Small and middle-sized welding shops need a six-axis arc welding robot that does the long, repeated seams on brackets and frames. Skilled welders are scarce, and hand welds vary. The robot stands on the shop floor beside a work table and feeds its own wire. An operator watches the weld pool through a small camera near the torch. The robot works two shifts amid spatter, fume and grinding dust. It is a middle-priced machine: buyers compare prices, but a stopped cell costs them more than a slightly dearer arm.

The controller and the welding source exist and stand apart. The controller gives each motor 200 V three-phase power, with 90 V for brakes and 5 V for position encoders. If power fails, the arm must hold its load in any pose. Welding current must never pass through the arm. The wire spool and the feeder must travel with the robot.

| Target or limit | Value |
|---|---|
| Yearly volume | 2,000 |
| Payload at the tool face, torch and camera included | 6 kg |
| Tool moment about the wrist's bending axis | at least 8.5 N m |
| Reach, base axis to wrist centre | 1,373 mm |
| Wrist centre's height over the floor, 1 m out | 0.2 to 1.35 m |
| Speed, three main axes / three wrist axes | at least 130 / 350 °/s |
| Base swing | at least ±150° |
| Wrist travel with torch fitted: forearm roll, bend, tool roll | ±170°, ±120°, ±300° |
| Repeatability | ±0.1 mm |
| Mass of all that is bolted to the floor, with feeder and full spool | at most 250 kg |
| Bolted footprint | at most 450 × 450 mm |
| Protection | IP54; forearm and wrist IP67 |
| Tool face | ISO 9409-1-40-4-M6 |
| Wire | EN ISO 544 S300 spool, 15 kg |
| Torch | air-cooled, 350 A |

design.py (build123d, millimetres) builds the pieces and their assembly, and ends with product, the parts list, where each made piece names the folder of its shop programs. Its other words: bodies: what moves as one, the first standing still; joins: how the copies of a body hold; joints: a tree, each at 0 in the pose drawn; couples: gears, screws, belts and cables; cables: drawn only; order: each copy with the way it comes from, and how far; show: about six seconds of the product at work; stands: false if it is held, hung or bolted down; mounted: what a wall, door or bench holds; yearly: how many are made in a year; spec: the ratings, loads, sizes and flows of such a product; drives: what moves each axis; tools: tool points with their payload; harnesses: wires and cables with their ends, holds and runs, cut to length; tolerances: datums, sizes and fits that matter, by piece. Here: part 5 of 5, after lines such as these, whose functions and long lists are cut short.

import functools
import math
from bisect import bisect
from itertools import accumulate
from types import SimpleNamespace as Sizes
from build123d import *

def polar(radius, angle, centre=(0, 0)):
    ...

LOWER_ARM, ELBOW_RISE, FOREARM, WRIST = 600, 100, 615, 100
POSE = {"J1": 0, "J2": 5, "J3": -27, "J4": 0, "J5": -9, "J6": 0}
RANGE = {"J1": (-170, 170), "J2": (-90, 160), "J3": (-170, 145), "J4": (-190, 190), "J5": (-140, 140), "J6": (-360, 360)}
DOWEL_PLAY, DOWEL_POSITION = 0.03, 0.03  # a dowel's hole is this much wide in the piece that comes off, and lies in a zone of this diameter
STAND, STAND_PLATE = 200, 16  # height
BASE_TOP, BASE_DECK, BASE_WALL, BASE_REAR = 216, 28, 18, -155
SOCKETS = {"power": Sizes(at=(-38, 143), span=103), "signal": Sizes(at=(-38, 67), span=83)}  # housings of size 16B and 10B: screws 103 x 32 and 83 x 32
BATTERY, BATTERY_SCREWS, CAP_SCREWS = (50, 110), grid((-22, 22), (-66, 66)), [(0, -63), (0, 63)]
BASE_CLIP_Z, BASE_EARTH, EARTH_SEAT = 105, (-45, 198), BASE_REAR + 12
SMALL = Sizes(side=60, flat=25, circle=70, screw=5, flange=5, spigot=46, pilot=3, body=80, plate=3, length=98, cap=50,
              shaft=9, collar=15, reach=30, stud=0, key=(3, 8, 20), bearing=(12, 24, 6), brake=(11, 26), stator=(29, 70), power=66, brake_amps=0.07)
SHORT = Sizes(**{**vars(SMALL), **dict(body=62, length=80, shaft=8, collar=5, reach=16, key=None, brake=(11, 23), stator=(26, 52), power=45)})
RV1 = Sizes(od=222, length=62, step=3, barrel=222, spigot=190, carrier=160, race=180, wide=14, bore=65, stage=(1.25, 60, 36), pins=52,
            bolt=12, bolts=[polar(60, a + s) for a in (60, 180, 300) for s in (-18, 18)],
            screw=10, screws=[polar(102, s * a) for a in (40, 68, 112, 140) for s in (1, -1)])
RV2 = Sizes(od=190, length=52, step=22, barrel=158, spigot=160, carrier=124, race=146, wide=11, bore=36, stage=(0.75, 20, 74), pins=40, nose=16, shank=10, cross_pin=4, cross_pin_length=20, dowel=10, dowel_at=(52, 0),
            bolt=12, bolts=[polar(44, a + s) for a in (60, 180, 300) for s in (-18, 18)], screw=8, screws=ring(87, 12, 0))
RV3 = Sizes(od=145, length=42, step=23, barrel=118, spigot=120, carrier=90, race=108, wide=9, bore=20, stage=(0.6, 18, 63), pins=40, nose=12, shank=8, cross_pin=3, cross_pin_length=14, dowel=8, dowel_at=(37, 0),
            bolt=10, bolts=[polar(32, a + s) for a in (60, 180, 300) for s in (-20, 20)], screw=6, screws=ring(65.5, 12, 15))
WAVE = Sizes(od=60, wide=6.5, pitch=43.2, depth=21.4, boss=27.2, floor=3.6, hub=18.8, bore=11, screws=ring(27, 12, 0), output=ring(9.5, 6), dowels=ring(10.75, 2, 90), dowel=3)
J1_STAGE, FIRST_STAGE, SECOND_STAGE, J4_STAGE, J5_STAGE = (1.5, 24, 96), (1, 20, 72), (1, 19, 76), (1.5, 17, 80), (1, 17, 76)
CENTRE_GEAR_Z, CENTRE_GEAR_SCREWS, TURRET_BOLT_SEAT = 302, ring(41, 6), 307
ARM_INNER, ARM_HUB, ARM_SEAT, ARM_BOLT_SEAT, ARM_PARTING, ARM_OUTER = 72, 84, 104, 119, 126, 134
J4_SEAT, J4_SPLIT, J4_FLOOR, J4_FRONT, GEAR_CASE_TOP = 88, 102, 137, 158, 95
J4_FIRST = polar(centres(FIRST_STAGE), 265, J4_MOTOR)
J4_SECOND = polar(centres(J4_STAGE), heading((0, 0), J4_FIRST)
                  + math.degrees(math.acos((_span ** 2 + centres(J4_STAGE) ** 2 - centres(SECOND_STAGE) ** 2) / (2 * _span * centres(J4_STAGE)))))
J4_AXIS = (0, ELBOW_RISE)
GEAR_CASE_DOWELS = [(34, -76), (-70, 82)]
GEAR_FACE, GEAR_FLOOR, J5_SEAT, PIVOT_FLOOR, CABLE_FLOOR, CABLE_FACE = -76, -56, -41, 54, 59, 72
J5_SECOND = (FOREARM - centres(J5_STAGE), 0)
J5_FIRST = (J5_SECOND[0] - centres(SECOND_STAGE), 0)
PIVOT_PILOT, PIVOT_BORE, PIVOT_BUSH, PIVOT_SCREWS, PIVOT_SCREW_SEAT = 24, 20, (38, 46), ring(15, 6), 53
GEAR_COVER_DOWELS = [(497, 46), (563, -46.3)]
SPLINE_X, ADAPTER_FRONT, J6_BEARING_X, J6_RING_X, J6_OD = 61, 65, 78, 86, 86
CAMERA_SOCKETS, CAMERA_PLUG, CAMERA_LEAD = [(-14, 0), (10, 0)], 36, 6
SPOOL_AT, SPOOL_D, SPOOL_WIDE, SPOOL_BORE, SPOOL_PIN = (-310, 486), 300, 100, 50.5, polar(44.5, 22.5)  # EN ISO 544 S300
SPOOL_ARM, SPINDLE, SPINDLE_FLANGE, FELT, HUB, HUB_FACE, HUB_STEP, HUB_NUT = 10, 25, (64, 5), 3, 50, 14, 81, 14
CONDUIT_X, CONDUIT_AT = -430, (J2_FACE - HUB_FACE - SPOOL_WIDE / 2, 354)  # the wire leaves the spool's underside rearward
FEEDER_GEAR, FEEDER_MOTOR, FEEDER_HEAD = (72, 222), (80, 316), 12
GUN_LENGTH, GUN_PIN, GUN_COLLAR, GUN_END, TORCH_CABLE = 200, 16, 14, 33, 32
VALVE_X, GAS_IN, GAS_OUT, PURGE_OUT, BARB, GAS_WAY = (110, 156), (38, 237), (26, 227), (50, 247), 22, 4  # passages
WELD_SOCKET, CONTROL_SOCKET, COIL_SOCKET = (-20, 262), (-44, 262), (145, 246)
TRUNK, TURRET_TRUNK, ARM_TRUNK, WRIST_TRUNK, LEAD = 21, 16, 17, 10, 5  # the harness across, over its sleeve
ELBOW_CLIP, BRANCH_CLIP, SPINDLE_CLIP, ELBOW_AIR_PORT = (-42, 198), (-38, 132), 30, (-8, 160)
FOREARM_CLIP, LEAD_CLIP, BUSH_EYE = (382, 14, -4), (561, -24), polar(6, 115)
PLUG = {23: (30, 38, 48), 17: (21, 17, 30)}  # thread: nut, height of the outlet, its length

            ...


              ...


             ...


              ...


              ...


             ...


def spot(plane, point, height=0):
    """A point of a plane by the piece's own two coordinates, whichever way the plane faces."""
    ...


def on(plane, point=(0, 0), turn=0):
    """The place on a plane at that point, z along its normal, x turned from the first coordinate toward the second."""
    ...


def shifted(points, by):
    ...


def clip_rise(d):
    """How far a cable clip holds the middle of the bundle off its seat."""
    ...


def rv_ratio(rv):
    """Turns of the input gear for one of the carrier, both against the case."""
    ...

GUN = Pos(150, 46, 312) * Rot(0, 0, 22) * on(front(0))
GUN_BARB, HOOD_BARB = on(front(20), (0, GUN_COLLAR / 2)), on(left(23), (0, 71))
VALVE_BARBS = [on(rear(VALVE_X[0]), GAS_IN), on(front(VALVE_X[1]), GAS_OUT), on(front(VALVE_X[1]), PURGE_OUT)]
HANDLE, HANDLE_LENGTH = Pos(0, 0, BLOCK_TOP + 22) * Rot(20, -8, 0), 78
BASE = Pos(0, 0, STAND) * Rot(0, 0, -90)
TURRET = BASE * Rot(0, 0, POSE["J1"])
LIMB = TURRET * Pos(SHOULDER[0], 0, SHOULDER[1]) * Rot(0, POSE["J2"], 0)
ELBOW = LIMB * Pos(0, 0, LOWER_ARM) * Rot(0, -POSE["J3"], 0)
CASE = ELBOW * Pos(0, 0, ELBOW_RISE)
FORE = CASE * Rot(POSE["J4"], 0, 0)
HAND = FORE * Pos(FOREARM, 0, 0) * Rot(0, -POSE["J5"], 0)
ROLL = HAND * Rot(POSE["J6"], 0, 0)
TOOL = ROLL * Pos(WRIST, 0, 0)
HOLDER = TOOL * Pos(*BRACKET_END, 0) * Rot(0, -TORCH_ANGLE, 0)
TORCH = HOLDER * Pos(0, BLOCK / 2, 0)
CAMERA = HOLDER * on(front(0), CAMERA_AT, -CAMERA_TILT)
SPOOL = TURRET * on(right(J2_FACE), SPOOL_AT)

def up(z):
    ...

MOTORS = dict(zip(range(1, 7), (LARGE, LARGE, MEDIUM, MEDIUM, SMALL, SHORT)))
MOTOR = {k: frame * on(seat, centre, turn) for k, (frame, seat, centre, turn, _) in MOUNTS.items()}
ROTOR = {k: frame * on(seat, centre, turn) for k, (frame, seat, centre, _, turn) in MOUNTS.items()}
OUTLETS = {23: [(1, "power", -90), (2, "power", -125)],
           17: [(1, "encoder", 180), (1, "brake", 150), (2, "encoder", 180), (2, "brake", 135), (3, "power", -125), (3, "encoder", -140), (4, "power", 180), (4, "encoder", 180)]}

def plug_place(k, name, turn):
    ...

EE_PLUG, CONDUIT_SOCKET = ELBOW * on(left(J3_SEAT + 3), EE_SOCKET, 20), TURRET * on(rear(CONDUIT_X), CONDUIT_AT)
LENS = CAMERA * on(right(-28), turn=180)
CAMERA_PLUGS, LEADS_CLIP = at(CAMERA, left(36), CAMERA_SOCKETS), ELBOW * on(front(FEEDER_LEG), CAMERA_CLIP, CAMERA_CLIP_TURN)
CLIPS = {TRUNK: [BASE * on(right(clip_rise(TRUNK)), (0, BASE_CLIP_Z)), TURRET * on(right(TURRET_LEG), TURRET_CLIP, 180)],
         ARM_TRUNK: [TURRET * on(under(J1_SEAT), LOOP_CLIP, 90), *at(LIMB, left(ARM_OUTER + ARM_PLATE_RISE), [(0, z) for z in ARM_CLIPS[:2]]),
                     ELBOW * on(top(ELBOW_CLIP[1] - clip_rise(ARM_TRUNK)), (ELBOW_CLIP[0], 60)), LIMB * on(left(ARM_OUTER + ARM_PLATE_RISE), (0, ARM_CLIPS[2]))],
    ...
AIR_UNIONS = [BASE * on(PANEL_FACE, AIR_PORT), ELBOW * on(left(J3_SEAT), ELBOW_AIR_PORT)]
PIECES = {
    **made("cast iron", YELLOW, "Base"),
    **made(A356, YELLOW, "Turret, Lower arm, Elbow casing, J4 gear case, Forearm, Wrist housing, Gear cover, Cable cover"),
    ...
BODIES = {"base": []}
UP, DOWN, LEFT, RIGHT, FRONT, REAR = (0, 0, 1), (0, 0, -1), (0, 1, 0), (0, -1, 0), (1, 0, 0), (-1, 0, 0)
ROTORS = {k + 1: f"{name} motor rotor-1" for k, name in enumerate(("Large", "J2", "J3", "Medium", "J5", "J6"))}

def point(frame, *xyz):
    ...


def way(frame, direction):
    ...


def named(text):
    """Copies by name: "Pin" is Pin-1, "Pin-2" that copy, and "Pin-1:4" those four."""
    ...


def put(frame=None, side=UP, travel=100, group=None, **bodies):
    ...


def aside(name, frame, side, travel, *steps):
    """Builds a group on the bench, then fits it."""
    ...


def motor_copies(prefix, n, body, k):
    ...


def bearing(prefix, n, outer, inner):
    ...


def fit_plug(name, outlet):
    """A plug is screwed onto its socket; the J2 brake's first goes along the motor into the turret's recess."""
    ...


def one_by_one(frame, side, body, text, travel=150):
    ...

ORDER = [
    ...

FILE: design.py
    *aside("wrist flange unit", HAND, FRONT, 150, put(wrist="J6 adapter"), *one_by_one(HAND, FRONT, "wrist", "Circular spline, Circular spline screw-1:12, J6 housing O ring"),
           # The crossed roller is pressed home on the bench. The cup, still round, then slides into the circular spline by hand, in view through the motor's bore.
           *aside("J6 output", HAND, FRONT, 60, put(wrist="J6 bearing housing"),
                  *aside("J6 hub", HAND, FRONT, 60, put(flange="J6 hub"), put(HAND, FRONT, flange="J6 bearing shim"), put(HAND, FRONT, **bearing("J6 bearing", 1, "wrist", "flange"))),
                  *aside("tool flange", HAND, FRONT, 60, put(flange="Tool flange"), put(HAND, REAR, flange="Flexspline dowel-1:2"), put(HAND, FRONT, flange="Tool dowel")),
                  *one_by_one(HAND, REAR, "flange", "Flexspline, Flexspline washer, Flexspline screw-1:6")),
           *one_by_one(HAND, FRONT, "wrist", "J6 bearing O ring, J6 seal ring, Flange seal, J6 ring screw-1:8"), put(HAND, REAR, wrist="Motor gasket-2"),
           # The greased wave generator goes in last, on its motor, which is turned slowly as it enters.
           *aside("J6 motor", HAND, REAR, 60, put(**motor_copies("J6 motor", 1, "wrist", 6)),
                  *one_by_one(HAND, FRONT, "j6_rotor", "Wave generator, Wave generator washer, Wave generator screw"), put(HAND, LEFT, j6_rotor="Hub set screw-3"), put(HAND, DOWN, j6_rotor="Hub set screw-4")),
           put(HAND, REAR, wrist="Small motor screw-1:4")),
    put(HAND, FRONT, wrist="Wrist screw-1:4"),
    put(HAND, LEFT, wrist="Pivot bush"),
    *one_by_one(FORE, LEFT, "forearm", "Lead clip, Clip screw-11"),
    *[fit_plug(f"{name}-{n + 1}", outlet) for name, d in (("Small plug", 17), ("Large plug", 23)) for n, outlet in reversed(list(enumerate(OUTLETS[d])))],
    *one_by_one(BASE, REAR, "base", "Lock washer-2, Earth screw"),
    *aside("connector panel", BASE, REAR, 220, put(base="Connector panel"),
           *aside("base bracket", BASE, FRONT, 100, put(base="Base cable bracket"), put(BASE, FRONT, 200, base="Clinch nut-1:2"), put(BASE, LEFT, base="Clinch nut-3")),
           *one_by_one(BASE, REAR, "base", "Base bracket screw-1:2, Air union-1, Power socket, Signal socket, Battery box, Socket screw-1:12"), put(BASE, FRONT, 200, base="Union nut-1"),
           *one_by_one(BASE, RIGHT, "base", "Trunk clip-1, Clip screw-1")),
    *one_by_one(BASE, REAR, "base", "Panel screw-1:4, Backup cell-1, Backup cell-2, Backup cell-3, Backup cell-4, Battery cap, Battery cap screw-1:2"),
    *aside("cable cover", FORE, LEFT, 150, put(forearm="Cable cover"), put(FORE, RIGHT, forearm="Cable cover gasket")),
    put(FORE, LEFT, 150, forearm="Cable cover screw-1:4"),
    *one_by_one(ELBOW, UP, "elbow", "Feeder bracket, Feeder bracket screw-1:4"),
    *aside("wire feeder", ELBOW, UP, 200, put(elbow="Feeder body"), *one_by_one(ELBOW, LEFT, "elbow", "Feeder head, Feeder head screw-1:2, Gas valve, Gas valve screw-1:2")),
    put(ELBOW, UP, 200, elbow="Feeder insulator"),
    *one_by_one(ELBOW, FRONT, "elbow", "Insulating bush-1:4, Feeder screw-1:4"),
    put(ELBOW * GUN, elbow="Gun connector, Cable support"),
    put(ELBOW, UP, 150, elbow="Gun set screw"),
    *one_by_one(SPOOL, UP, "turret", "Conduit bracket, Conduit bracket screw-1:2"), put(TURRET, REAR, turret="Conduit socket"), put(TURRET, FRONT, turret="Union nut-4"),
    put(SPOOL, turret="Spool spindle"), put(SPOOL, DOWN, turret="Spindle screw"), put(SPOOL, UP, 150, turret="Drag washer"), put(SPOOL, UP, 150, spool="Spool hub"),
    *one_by_one(SPOOL, UP, "turret", "Thrust washer, Brake spring, Brake washer, Brake screw"),
    put(SPOOL, UP, 250, spool="Spool, Welding wire"), put(SPOOL, spool="Hub nut"),
    *one_by_one(TOOL, FRONT, "flange", "Insulator, Insulator screw-1:4, Shock sensor, Shock sensor screw-1:4, Torch bracket, Torch bracket screw-1:4"),
    *one_by_one(HOLDER, LEFT, "flange", "Torch block, Torch block screw-1:2, Camera block, Camera block screw-1:2"),
    put(HOLDER, UP, 260, flange="Torch body, Gas nozzle, Contact tip"),
    put(HOLDER, FRONT, flange="Torch set screw-1:2"),
    *one_by_one(HOLDER, REAR, "flange", "Camera plate, Camera screw-1:2", 60),
    put(HOLDER, FRONT, flange="Camera, Camera lens"),
    put(HOLDER, REAR, 60, flange="Camera screw-3:4"),
    put(CAMERA, LEFT, 30, flange="Camera plug-1:2"),
    *one_by_one(ELBOW, FRONT, "elbow", "Camera clip, Camera clip screw"),
    put(EE_PLUG, UP, 8, elbow="Small plug-9"),
]

# Dowels, clinch nuts and lip seals are drawn at their nominal size, without the oversize that makes them tight
PRESSED = [("Centre bearing inner ring", "Centre gear"), ("Pipe seal, Well cap-1:2, Stop dog", "Turret"), ("Spindle seal, Spindle boot, Gear case dowel-1:2", "Elbow casing"),
           ("Forearm seal, J4 bearing outer ring", "J4 gear case"), ("J4 bearing inner ring", "J4 spindle"), ("Seal sleeve, Wrist seal-1:2, Gear cover dowel-1:2", "Forearm"),
           ("Wrist bearing inner ring-1", "J5 wheel"), ("Wrist bearing inner ring-2", "Hollow pivot"), ("Wrist dowel", "Wrist housing"), ("Pivot bush", "Hollow pivot"), ("Flange seal", "J6 seal ring"),
           ("J6 bearing inner ring", "J6 hub"), ("J6 bearing outer ring", "J6 bearing housing"), ("Tool dowel, Flexspline dowel-1:2", "Tool flange"), ("Scissor pin-1:4", "J4 scissor wheel"), ("Scissor pin-5:10", "J5 scissor wheel"),
           ("Shoulder dowel, Elbow dowel, J2 stop pin-1:2, J3 stop pin", "Lower arm"), ("J2 buffer-1", "J2 stop pin-1"), ("J2 buffer-2", "J2 stop pin-2"), ("J3 buffer", "J3 stop pin"),
           ("J2 cross pin", "J2 motor rotor"), ("J3 cross pin", "J3 motor rotor"),
           ("Clinch nut-1:3", "Base cable bracket"), ("Clinch nut-4:6", "Arm cable plate"),
           ("Clinch nut-7:8", "Elbow cable bracket"), ("Clinch nut-9, J5 clamp nut-1:2", "J5 cable clamp"),
           ("First wheel-1", "J4 first shaft"), ("Second wheel-1", "J4 second shaft"), ("First wheel-2", "J5 first shaft"), ("Second wheel-2", "J5 second shaft"),
           ("First bearing inner ring-1:2", "J4 first shaft"), ("Second bearing inner ring-1:2", "J4 second shaft"), ("First bearing inner ring-3:4", "J5 first shaft"),
           ("Second bearing outer ring-3", "Forearm"), ("Second bearing inner ring-4", "J5 second shaft")]
RETAINED = [("Centre bearing outer ring", "Turret"), ("J1 input bearing inner ring", "J1 input gear"), ("Wrist bearing outer ring-1:2", "Forearm")]


# ================================================================ tolerances
def close_holes(plane, points):
    return [{"at": list(spot(plane, p, -1)), "size": "H7", "position": DOWEL_POSITION} for p in points]


# Each dowel hole is cut in one set-up with the pilot or the bearing seats that it locates.
TOLERANCES = {
    "Lower arm": {"features": [{"at": list(spot(right(ARM_SEAT), p, -3)), "size": [-0.015, 0]} for p in (RV2.dowel_at, *shifted([RV3.dowel_at], (0, LOWER_ARM)))]},  # M7: the m6 dowels are 0.006 to 0.03 tight
    "Elbow casing": {"features": close_holes(front(J4_SPLIT), shifted(GEAR_CASE_DOWELS, J4_AXIS))},
    "J4 gear case": {"features": close_holes(rear(J4_SPLIT), GEAR_CASE_DOWELS)},
    "Forearm": {"features": close_holes(right(GEAR_FACE), GEAR_COVER_DOWELS)},
    "Gear cover": {"features": close_holes(under(0), GEAR_COVER_DOWELS)},
    "J6 hub": {"features": close_holes(top(J6_RING_X), WAVE.dowels)},
    "Tool flange": {"features": close_holes(under(J6_RING_X), WAVE.dowels)},
}

# ================================================================ joints and drives
LINKS = ["base", "turret", "arm", "elbow", "forearm", "wrist", "flange"]
AXES = {"J1": (TURRET * up(BASE_TOP + 30), UP), "J2": (LIMB * Pos(0, 78, 0), LEFT), "J3": (ELBOW * Pos(0, 82, 0), RIGHT),
        "J4": (FORE * Pos(143, 0, 0), FRONT), "J5": (HAND, RIGHT), "J6": (ROLL * Pos(82, 0, 0), FRONT)}
RUNNERS = {"j1_centre": ("turret", TURRET * up(CENTRE_GEAR_Z + 18), UP), "j1_rotor": ("turret", ROTOR[1], UP), "j2_rotor": ("turret", ROTOR[2], DOWN), "j3_rotor": ("elbow", ROTOR[3], UP),
           "j4_second": ("elbow", CASE * Pos(120, *J4_SECOND), FRONT), "j4_first": ("elbow", CASE * Pos(120, *J4_FIRST), FRONT), "j4_rotor": ("elbow", ROTOR[4], DOWN),
           "j5_second": ("forearm", FORE * Pos(J5_SECOND[0], -65, 0), RIGHT), "j5_first": ("forearm", FORE * Pos(J5_FIRST[0], -65, 0), RIGHT), "j5_rotor": ("forearm", ROTOR[5], DOWN),
           "j6_rotor": ("wrist", ROTOR[6], DOWN)}


def hinge(name, on_body, moves, frame, axis, **more):
    return {"name": name, "type": "hinge", "on": on_body, "moves": moves, "at": point(frame, 0, 0, 0), "axis": way(frame, axis), **more}


def spur(follows, drive, stage, pinion, wheel):
    return {"follows": follows, "drive": drive, "ratio": -stage[2] / stage[1], "between": named(f"{pinion}, {wheel}")}


def geared(follows, drive, ratio, copies):
    return {"follows": follows, "drive": drive, "ratio": ratio, "between": named(copies), "unit": True}


def drive(joint, motor, n, rated, peak, speed):
    return {"joint": joint, "by": [f"{motor} stator-{n}", ROTORS[int(joint[1])]], "rated": rated, "peak": peak, "speed": speed, "brake": True}


# ================================================================ wiring
# All rails but the 6 V come from the controller's cabinet through the two panel sockets; its stop button opens the drives' contactor and the brake supply.
#   200 V three-phase, one servo amplifier to each motor, power socket: J1 and J2 6.5 A, J3 and J4 3.3 A, J5 1.6 A, J6 1.1 A, three times that at peak
#   90 V DC, brake output, power socket: 0.25 A to the brakes of J1 and J2, 0.12 A to J3 and J4, 0.07 A (6 W) to J5 and J6; they close without current
#   5 V and a serial pair, encoder inputs, signal socket: 0.3 A to each of the six absolute encoders; each screen has a contact at both ends
#   24 V and the "hand broken" stop input, signal socket: 0.01 A through the end effector's socket and the shock sensor's break contact
#   6 V from four C cells in the panel, behind the holder's fuse: under 1 mA, keeps the encoders' count while the controller is off
#   Earth, the power socket's leading contact and its earth bar: a lead to a screw of its own in the base, and a core to each motor, whose screws bond the casting that it sits on
# The welding source feeds the wire feeder (42 V 3 A), the gas valve (24 V) and the torch (350 A).
# The camera's control unit stands with it, and is left out like it: it gives 12 V 0.25 A on one lead and takes the video signal on the other. Neither lead has a contact on the feeder.
AMPS = {1: (6.5, 1.25, 6.2), 2: (6.5, 1.25, 6.2), 3: (3.3, 0.5, 5.2), 4: (3.3, 0.5, 5.2), 5: (1.6, 0.25, 3.9), 6: (1.1, 0.25, 3.9)}  # rated current, mm2 of a core, diameter of the sheath
WRIST_PLUGS = {"power": "Micro-Fit 2x3", "encoder": "Micro-Fit 2x4"}
BRIDGED = {"+6V": 29, "0V": 36}  # first contacts of the signal socket's bridged rows


def end(copy, by, frame, xyz, out, **more):
    return {"on": copy, "by": by, "at": point(frame, *xyz), "out": way(frame, out), **more}


def hold(frame, xyz, along, **more):
    return {"at": point(frame, *xyz), "along": way(frame, along), **more}


def plug_ends():
    return {f"j{k} {name}": end(f"{'Large' if k < 3 else 'Medium'} motor {'encoder cap' if name == 'encoder' else 'case'}-{2 - k % 2}", f"M{d} {8 if name == 'encoder' else 6}",
                                plug_place(k, name, turn), (PLUG[d][2], 0, PLUG[d][1]), FRONT, drawn=f"{size} plug-{n + 1}", after=f"{size} plug-{n + 1}", keyed="keyway and label")
            for size, d in (("Large", 23), ("Small", 17)) for n, (k, name, turn) in enumerate(OUTLETS[d])}


def wrist_plugs(out, harness):
    """The J6 motor comes with its lead, which is plugged in under the cable cover."""
    return {f"j6 {name}": {"by": plug, "at": point(FORE, 484, 68, z), "out": way(FORE, out), "row": way(FORE, UP), "body": "forearm", "mates": f"{harness}.j6 {name}", "after": "Clip screw-11"}
            for (name, plug), z in zip(WRIST_PLUGS.items(), (-2, -20))}


def motor_cores(k):
    """Phases, earth and brake. Contacts 1 to 6 of the power socket bear 40 A, 7 to 18 bear 16 A, 19 to 30 are the brakes', and 31 to 36 the earth bar."""
    return [*[[f"J{k} {net}", str(3 * k - 2 + n), str(n + 1), colour, AMPS[k][0]] for n, (net, colour) in enumerate(zip("UVW", ("red", "white", "black")))],
            ["PE", str(30 + k), "4", "green-yellow", 0],
            *[[f"J{k} BRAKE{sign}", str(2 * k + 17 + n), str(n + (1 if k < 3 else 5)), colour, MOTORS[k].brake_amps] for n, (sign, colour) in enumerate(zip("+-", ("yellow", "blue")))]]


def motor_cables(k):
    """Thin-walled 600 V cores in a polyurethane sheath, on which the plug's gland seals. The two large motors have a cable of their own for the brake."""
    (_, mm2, d), cores = AMPS[k], motor_cores(k)
    cables = [("power", mm2, d, cores[:4]), ("brake", 0.25, 3.5, cores[4:])] if k < 3 else [("power", mm2, d, cores)]
    return [{"kind": f"{len(own)}x{size} robot cable, PUR sheath, 600 V", "d": across, "from": "power", "to": f"j{k} {name}", "cores": own} for name, size, across, own in cables]


def encoder_cable(k, source="signal"):
    """Each encoder has four contacts of its own in the signal socket, and one in each of its two bridged rows. The two long cables to the wrist have thicker supply cores."""
    thicker, sheath = (" 0.25 mm2", 3.6) if k > 4 and source == "signal" else ("", 3.4)
    cores = (("+5V", "red" + thicker, 0.3), (f"J{k} DATA+", "white", 0.02), (f"J{k} DATA-", "blue", 0.02), ("SCREEN", "screen", 0), ("+6V", "orange", 0.001), ("0V", "black" + thicker, 0.3))
    pins, mm2, d = ([*range(4 * k - 3, 4 * k + 1), *[first + k for first in BRIDGED.values()]], 0.14, sheath) if source == "signal" else (range(11, 17), 0.08, 2.5)
    return {"kind": f"5x{mm2} screened robot cable with a twisted pair", "d": d, "from": source, "to": f"j{k} encoder",
            "cores": [[net, str(pins[n]), str(n + 1), colour, amps] for n, (net, colour, amps) in enumerate(cores)]}


def sleeved(*via, cover="black braid"):
    return {"via": list(via), "cover": cover}


def clipped(name, d):
    return {f"{name} {n + 1}": hold(place, (0, 0, clip_rise(d)), LEFT, by=f"{name.title()} clip-{n + 1}", after=f"{name.title()} clip-{n + 1}") for n, place in enumerate(CLIPS[d])}


# The harness is threaded down the J1 pipe with its contact modules loose; they are then snapped into the sockets' frames. Its sleeve along the lower arm wraps round.
ARM_HARNESS = {
    "name": "Arm harness", "after": "Gear case screw-1",
    "ends": {**{name: end("Connector panel-1", f"heavy-duty {pins}", BASE, (BASE_REAR + 8, *SOCKETS[name].at), FRONT, drawn=f"{name.title()} socket-1", amps=amps, keyed="size", fitted_in_place=True)
                for name, pins, amps in (("power", 37, 16), ("signal", 42, 10))},
             "battery": end("Battery box-1", "solder", BASE, (BASE_REAR + 17, BATTERY[0], 66), FRONT, row=way(BASE, LEFT), pitch=12),
             "earth": end("Earth screw-1", "ring M5", BASE, (EARTH_SEAT, *BASE_EARTH), DOWN, row=way(BASE, REAR)),
             **{name: end(f"Air union-{n + 1}", "fitting", AIR_UNIONS[n], (0, 0, -20), DOWN) for n, name in enumerate(("air in", "air out"))},
             "end effector": end("End effector socket-1", "solder", EE_PLUG, (0, 0, -13), DOWN, row=way(ELBOW, FRONT), pitch=4),
             **plug_ends(), **wrist_plugs(REAR, "J6 lead"),
             **{f"j5 {name}": end(f"J5 motor {part}-1", WRIST_PLUGS[name], MOTOR[5], xyz, FRONT, row=way(MOTOR[5], LEFT), after="J5 motor screw-1", keyed="length of its branch")
                for name, part, xyz in (("power", "case", (SMALL.side / 2, 0, SMALL.power)), ("encoder", "encoder cap", (SMALL.cap / 2 - 0.6, 0, SMALL.length - 8)))}},
    "holds": {**clipped("trunk", TRUNK), **clipped("arm", ARM_TRUNK), **clipped("wrist", WRIST_TRUNK), **clipped("turret", TURRET_TRUNK),
              "base fork": hold(BASE, (-45, -16, 48), FRONT), "turret fork": hold(TURRET, (-60, 8, 488), REAR), "j2 fork": hold(TURRET, (74, -38, 432), DOWN),
              "elbow fork": hold(ELBOW, (ELBOW_CLIP[0], 20, ELBOW_CLIP[1] - 8), (0, -1, -0.8))},
    "runs": [["power", 149, "base fork"], ["signal", 115, "base fork"], ["battery", 130, "base fork"], ["earth", 140, point(BASE, -95, -60, 160), "power"], ["air in", 130, "base fork"],
             sleeved("base fork", 82, "trunk 1", 490, "trunk 2", 81, "turret fork"),
             ["turret fork", 170, point(TURRET, -108, -50, 415), "j1 power"], ["turret fork", 105, "j1 encoder"], ["turret fork", 130, "j1 brake"],
             sleeved("trunk 2", 149, point(TURRET, 22, -12, 478), "j2 fork"),
             *[["j2 fork", length, f"j2 {name}"] for name, length in (("power", 115), ("encoder", 149), ("brake", 100))],
             sleeved("turret fork", 185, point(TURRET, -90, 16, 412), "turret 1", 195, point(TURRET, -112, 140, 358), "arm 1"),
             sleeved("arm 1", 425, point(TURRET, 85, 175, 385), point(TURRET, 150, 179, 500), "arm 2", 106, "arm 5", 106, "arm 3", 495, point(LIMB, -10, 182, 650), point(ELBOW, -42, 140, 190), "arm 4", cover="grey sleeve"),
             sleeved("arm 4", 43, "elbow fork", 62, "wrist 3"), ["arm 4", 128, point(ELBOW, -28, -10, 182), "air out"], sleeved("elbow fork", 105, point(ELBOW, 0, -2, 180), "end effector"),
             *[["wrist 3", length, name] for name, length in (("j3 power", 149), ("j3 encoder", 180), ("j4 power", 140), ("j4 encoder", 140))],
             sleeved("elbow fork", 140, "wrist 1", 373, "wrist 2"),
             ["wrist 2", 60, "j5 power"], ["wrist 2", 75, "j5 encoder"], ["wrist 2", 120, point(FORE, 425, 55, -10), "j6 power"], ["wrist 2", 120, point(FORE, 430, 55, -18), "j6 encoder"]],
    "wires": [["PE", "power.PE", "earth.1", "AWG14 green-yellow"],
              ["+6V", "battery.1", f"signal.{BRIDGED['+6V']}", "AWG22 red", 0.001], ["0V", "battery.2", f"signal.{BRIDGED['0V']}", "AWG22 black", 0.001],
              ["+24V", "signal.25", "end effector.1", "AWG26 PTFE brown", 0.01], ["HAND BROKEN", "signal.26", "end effector.2", "AWG26 PTFE violet", 0.01]],
    "cables": [*[cable for k in AMPS for cable in (*motor_cables(k), encoder_cable(k))], {"kind": "PU hose 6x4", "d": 6, "from": "air in", "to": "air out"}]}

# Between the bush on the wrist and the clip in the forearm the lead is coiled round the J5 axis, and opens and closes like a clock spring.
J5_COIL = [point(FORE * on(left(y), polar(r, angle, (FOREARM, 0))), 0, 0, 0) for angle, r, y in ((60, 15, 68), (0, 26, 73), (270, 27, 72), (180, 27, 69), (90, 27, 66), (0, 27, 63), (270, 27, 63))]
J6_LEAD = {
    "name": "J6 lead", "after": "Wrist screw-1",
    "ends": {"motor": end("J6 motor case-1", "lead", HAND, (BUSH_EYE[0], SHORT.side / 2 - 2.5, BUSH_EYE[1]), LEFT), **wrist_plugs(FRONT, "Arm harness")},
    "holds": {"bush": hold(HAND, (BUSH_EYE[0], sum(PIVOT_BUSH) / 2, BUSH_EYE[1]), LEFT, by="Pivot bush-1", after="Pivot bush-1"), **clipped("lead", LEAD)},
    "runs": [["motor", 14.5, "bush"], sleeved("bush", 312, *J5_COIL, "lead 1"), ["lead 1", 80, "j6 power"], ["lead 1", 75, "j6 encoder"]],
    "wires": [[net, f"motor.{pin}", f"j6 power.{pin}", f"AWG{24 if 'BRAKE' in net else 22} PTFE {colour}", amps] for net, _, pin, colour, amps in motor_cores(6)],
    "cables": [encoder_cable(6, "motor")]}


def hung(d, finish, start, points, finish_at=None):
    """A loose line of the welding outfit: from a body's outlet, through (body, frame, x, y, z) points, to another outlet."""
    through = [[start[0], point(start[1], 0, 0, 0)], *[[body, point(frame, *xyz)] for body, frame, *xyz in points], *[[body, point(place, 0, 0, 0)] for body, place in [finish_at] * bool(finish_at)]]
    spots = [Vector(p) for _, p in through]
    ways = [[round(v, 3) for v in (spots[min(k + 1, len(spots) - 1)] - spots[k - 1]).normalized()] for k in range(1, len(spots))]
    ways = [way(start[1], UP), *ways[:-1], way(finish_at[1], DOWN) if finish_at else ways[-1]]
    return {"d": d, "finish": finish, "through": [[*entry, direction] for entry, direction in zip(through, ways)]}


def along(body, frame, *points, aside=(0, 0, 0)):
    return [(body, frame, *(c + a for c, a in zip(p, aside))) for p in points]


def supply(d, finish, outlet, aside):
    """From the back of the feeder to the floor, where it goes on to the welding source."""
    y, z = outlet.position.Y, outlet.position.Z
    return hung(d, finish, ("elbow", ELBOW * outlet), along("elbow", ELBOW, (-30, y, z - 3), (-100, y - 4, 222), (-138, y / 4, 70)) + along("turret", TURRET, *SUPPLY_WAY, aside=aside))


def camera_lead(n):
    """From its plug along the torch cable to the clip, in an arch clear of the live feeder, and down to the floor, where it goes on to the camera's control unit."""
    step, across = n * (CAMERA_LEAD + 2), (0.5 - n) * CAMERA_LEAD
    return hung(CAMERA_LEAD, RUBBER, ("flange", CAMERA_PLUGS[n] * up(CAMERA_PLUG)),
                [(body, frame, x + step, y, z + step) for body, frame, x, y, z in CAMERA_WAY] + along("elbow", LEADS_CLIP, *[(across, y, clip_rise(2 * CAMERA_LEAD)) for y in (20, 0, -20)])
                + along("elbow", ELBOW, *OVER_FEEDER, aside=(0, step - CAMERA_LEAD - 2, 0)) + along("turret", TURRET, *SUPPLY_WAY, aside=(4, step - 28, 0)))


RUBBER, HOSE = "black rubber", "#e4e6d2 plastic"
TORCH_WAY = (along("elbow", TURRET, (684, 100, 1068), (700, -28, 978)) + along("forearm", TURRET, (725, -152, 902), (760, -236, 846), (803, -262, 797), (848, -228, 776))
             + along("wrist", TURRET, (866, -140, 812), (876, -36, 865)) + along("flange", TURRET, (892, 42, 880)))
SUPPLY_WAY = [(75, -38, 826), (0, -149, 702), (-40, -215, 553), (-70, -253, 380), (-90, -290, -60), (-170, -420, 10 - STAND)]
CONDUIT_WAY = [(270, 52, 1340), (-250, 115, 1305), (-620, 106, 1120), (-760, 78, 875), (-775, 68, 620), (-660, 34, 420), (CONDUIT_X - 50, *CONDUIT_AT), (CONDUIT_X - 30, *CONDUIT_AT)]  # 2 m, for the full reach
CAMERA_WAY = (along("flange", TURRET, (930, 268, 748), (915, 185, 748), (892, 136, 775), (880, 112, 836)) + along("forearm", TURRET, (830, 73, 912), (760, 66, 975))
              + along("elbow", TURRET, (720, 116, 1060), (700, 128, 1135), (648, 86, 1180), (590, 38, 1186), (535, 14, 1184)))
OVER_FEEDER = [(160, -48, 356), (120, -60, 374), (50, -60, 374), (0, -60, 342), (-55, -60, 298), (-112, -60, 228), (-144, -26, 70)]
HOSE_COIL = [(192 + k, *polar(101 + 5 * (k // 8), 90 + 45 * k, (-39, -8 - 6 * (k // 8)))) for k in range(23)]

CABLES = [
    # The torch cable, a Bowden liner for the welding wire inside the gas way and the current braid, and the wire's conduit from the spool.
    hung(TORCH_CABLE, RUBBER, ("elbow", ELBOW * GUN * up(GUN_END)), along("elbow", ELBOW * GUN, (0, 0, 120), (0, 0, GUN_LENGTH - 10), (0, 0, GUN_LENGTH + 12)) + TORCH_WAY, ("flange", TORCH * HANDLE * up(HANDLE_LENGTH))),
    hung(11, "#4b524c plastic", ("elbow", ELBOW * on(rear(8), (44, 312))), along("turret", TURRET, *CONDUIT_WAY), ("turret", CONDUIT_SOCKET * up(12))),
    hung(1.2, "copper", ("turret", CONDUIT_SOCKET * on(under(12))), along("turret", CONDUIT_SOCKET, (0, 0, 0)) + along("turret", SPOOL, (*polar(136.6, 267), HUB_FACE + SPOOL_WIDE / 2))),
    # Welding current, shielding gas, and the feeder's supply.
    supply(14, RUBBER, on(rear(16), WELD_SOCKET), (0, 0, 0)), supply(8, "#7a2a1e plastic", VALVE_BARBS[0] * up(BARB), (12, 8, 0)), supply(7, RUBBER, on(rear(16), CONTROL_SOCKET), (-10, -8, 0)),
    # The gas hose from the valve to the power pin, with its spare length coiled round the forearm, and the purge hose to the lens hood.
    hung(9, HOSE, ("elbow", ELBOW * VALVE_BARBS[1] * up(BARB)), along("elbow", CASE, *HOSE_COIL, (214, 72, 70), (196, 118, 150), (150, 132, 202)), ("elbow", ELBOW * GUN * GUN_BARB * up(BARB))),
    hung(5, HOSE, ("elbow", ELBOW * VALVE_BARBS[2] * up(BARB)), along("elbow", TURRET, (600, 175, 1110)) + along("forearm", TURRET, (700, 309, 936), (775, 440, 806))
         + along("flange", TURRET, (835, 490, 800), (900, 356, 835), (915, 227, 800)) + along("flange", HOLDER, (-44, 84, 14), (-54, 118, -34), (-62, 112, -86)), ("flange", LENS * HOOD_BARB * up(8))),
    # The camera's 12 V lead and its video lead; the shock sensor's lead is plugged into the end effector's socket.
    camera_lead(0), camera_lead(1),
    hung(4, RUBBER, ("flange", TOOL * Pos(32, 0, 25)), along("wrist", HAND, (70, 40, 75)) + along("forearm", FORE, (540, 80, 74), (350, 84, 62)) + along("elbow", CASE, (200, 86, 54), (140, 90, 78), (88, 82, 92)), ("elbow", EE_PLUG * on(front(PLUG[17][2]), (0, PLUG[17][1])))),
    hung(6, RUBBER, ("elbow", ELBOW * on(top(358), (95, -84))), along("elbow", ELBOW, (130, -121, 386), (176, -146, 310)) + along("elbow", CASE, (178, -144, 100), (176, -111, 10), (176, -22, -60), (176, 58, -22), (176, 90, 90)),
         ("elbow", ELBOW * on(left(FEEDER_HEAD + 58), COIL_SOCKET))),
]


def move(seconds, *angles, **more):
    return {"move": dict(zip([*AXES, "spool"], angles)), "seconds": seconds, **more}


SHOW = [move(1.2, -85, -15, 30, -60, -45, 70, 0), move(1.4, -11.3, 10.5, 12.7, 26.1, -29, -26, 0),
        move(2.4, -1.6, 9, 10.8, 20.6, -25.3, -13.2, -165, steady=True), move(1.3, 86, -30, 20, 0, -50, 0, -165)]

product = {
    "name": "Six-axis arc welding robot",
    "yearly": 2000,
    "pieces": PIECES,
    "bodies": {name: BODIES[name] for name in [*LINKS, *RUNNERS, "spool"]},
    "joins": [["Floor plate-1", "Stand column-1", "weld"], ["Stand column-1", "Top plate-1", "weld"], ["Spool beam-1", "Spool arm-1", "weld"],  # MAG: fillets on the stand, flare grooves along both edges of the beam
              *[[copy, named(seat)[0], how] for how, pairs in (("press", PRESSED), ("glue", RETAINED)) for copies, seat in pairs for copy in named(copies)]],
    # The ranges are the bare robot's. The controller counts J3 from the horizontal and keeps the wrist off the turret, which it would meet below -75 against the lower arm.
    # With this outfit it also stops J2 at -60, short of the spool, and keeps the torch off the arm and the torch cable's boot off the lower arm
    "joints": [*[hinge(name, LINKS[k], LINKS[k + 1], *AXES[name], range=[end - POSE[name] for end in RANGE[name]]) for k, name in enumerate(AXES)],
               *[hinge(name, body, name, frame, axis) for name, (body, frame, axis) in RUNNERS.items()],
               hinge("spool", "turret", "spool", SPOOL * up(HUB_STEP / 2), UP, holds_by=["Drag washer-1", "Spool hub-1"])],
    "couples": [geared("j1_centre", "J1", -rv_ratio(RV1), "J1 input gear, J1 crankshaft"), spur("j1_rotor", "j1_centre", J1_STAGE, "J1 pinion", "Centre gear"),
                geared("j2_rotor", "J2", rv_ratio(RV2), "J2 input gear, J2 crankshaft"), geared("j3_rotor", "J3", -rv_ratio(RV3), "J3 input gear, J3 crankshaft"),
                spur("j4_second", "J4", J4_STAGE, "J4 second shaft", "J4 spindle"), spur("j4_first", "j4_second", SECOND_STAGE, "J4 first shaft", "Second wheel-1"),
                spur("j4_rotor", "j4_first", FIRST_STAGE, "J4 pinion", "First wheel-1"),
                spur("j5_second", "J5", J5_STAGE, "J5 second shaft", "J5 wheel"), spur("j5_first", "j5_second", SECOND_STAGE, "J5 first shaft", "Second wheel-2"),
                spur("j5_rotor", "j5_first", FIRST_STAGE, "J5 pinion", "First wheel-2"),
                geared("j6_rotor", "J6", -50, "Wave generator, Flexspline")],
    # The amplifiers limit the three wrist motors to what their gears, bearings and screws bear; the wrist's permitted load moments are 15.7, 9.8 and 5.9 N m.
    "drives": [drive("J1", "Large motor", 1, 400, 1200, 150), drive("J2", "Large motor", 2, 505, 1200, 160), drive("J3", "Medium motor", 1, 167, 412, 170),
               drive("J4", "Medium motor", 2, 25, 50, 400), drive("J5", "J5 motor", 1, 20, 32, 400), drive("J6", "J6 motor", 1, 10, 16, 520)],
    "tools": [{"on": "Tool flange-1", "at": point(TOOL, 0, 0, 0), "payload_kg": 6}],  # torch and camera are part of the 6 kg, not extra to it
    "tolerances": TOLERANCES,
    "harnesses": [ARM_HARNESS, J6_LEAD],
    "cables": CABLES,
    "order": ORDER,
    "show": SHOW,
    "stands": False,
    "mounted": ["Floor plate-1"],
    "spec": {"grams": 211000, "mates": [["Tool flange-1", "PCD 40"]],
             "flows": [{"of": "air", "bar": 5, "in": point(AIR_UNIONS[0], 0, 0, 10), "out": point(AIR_UNIONS[1], 0, 0, 10), "bore": 4}]},
}
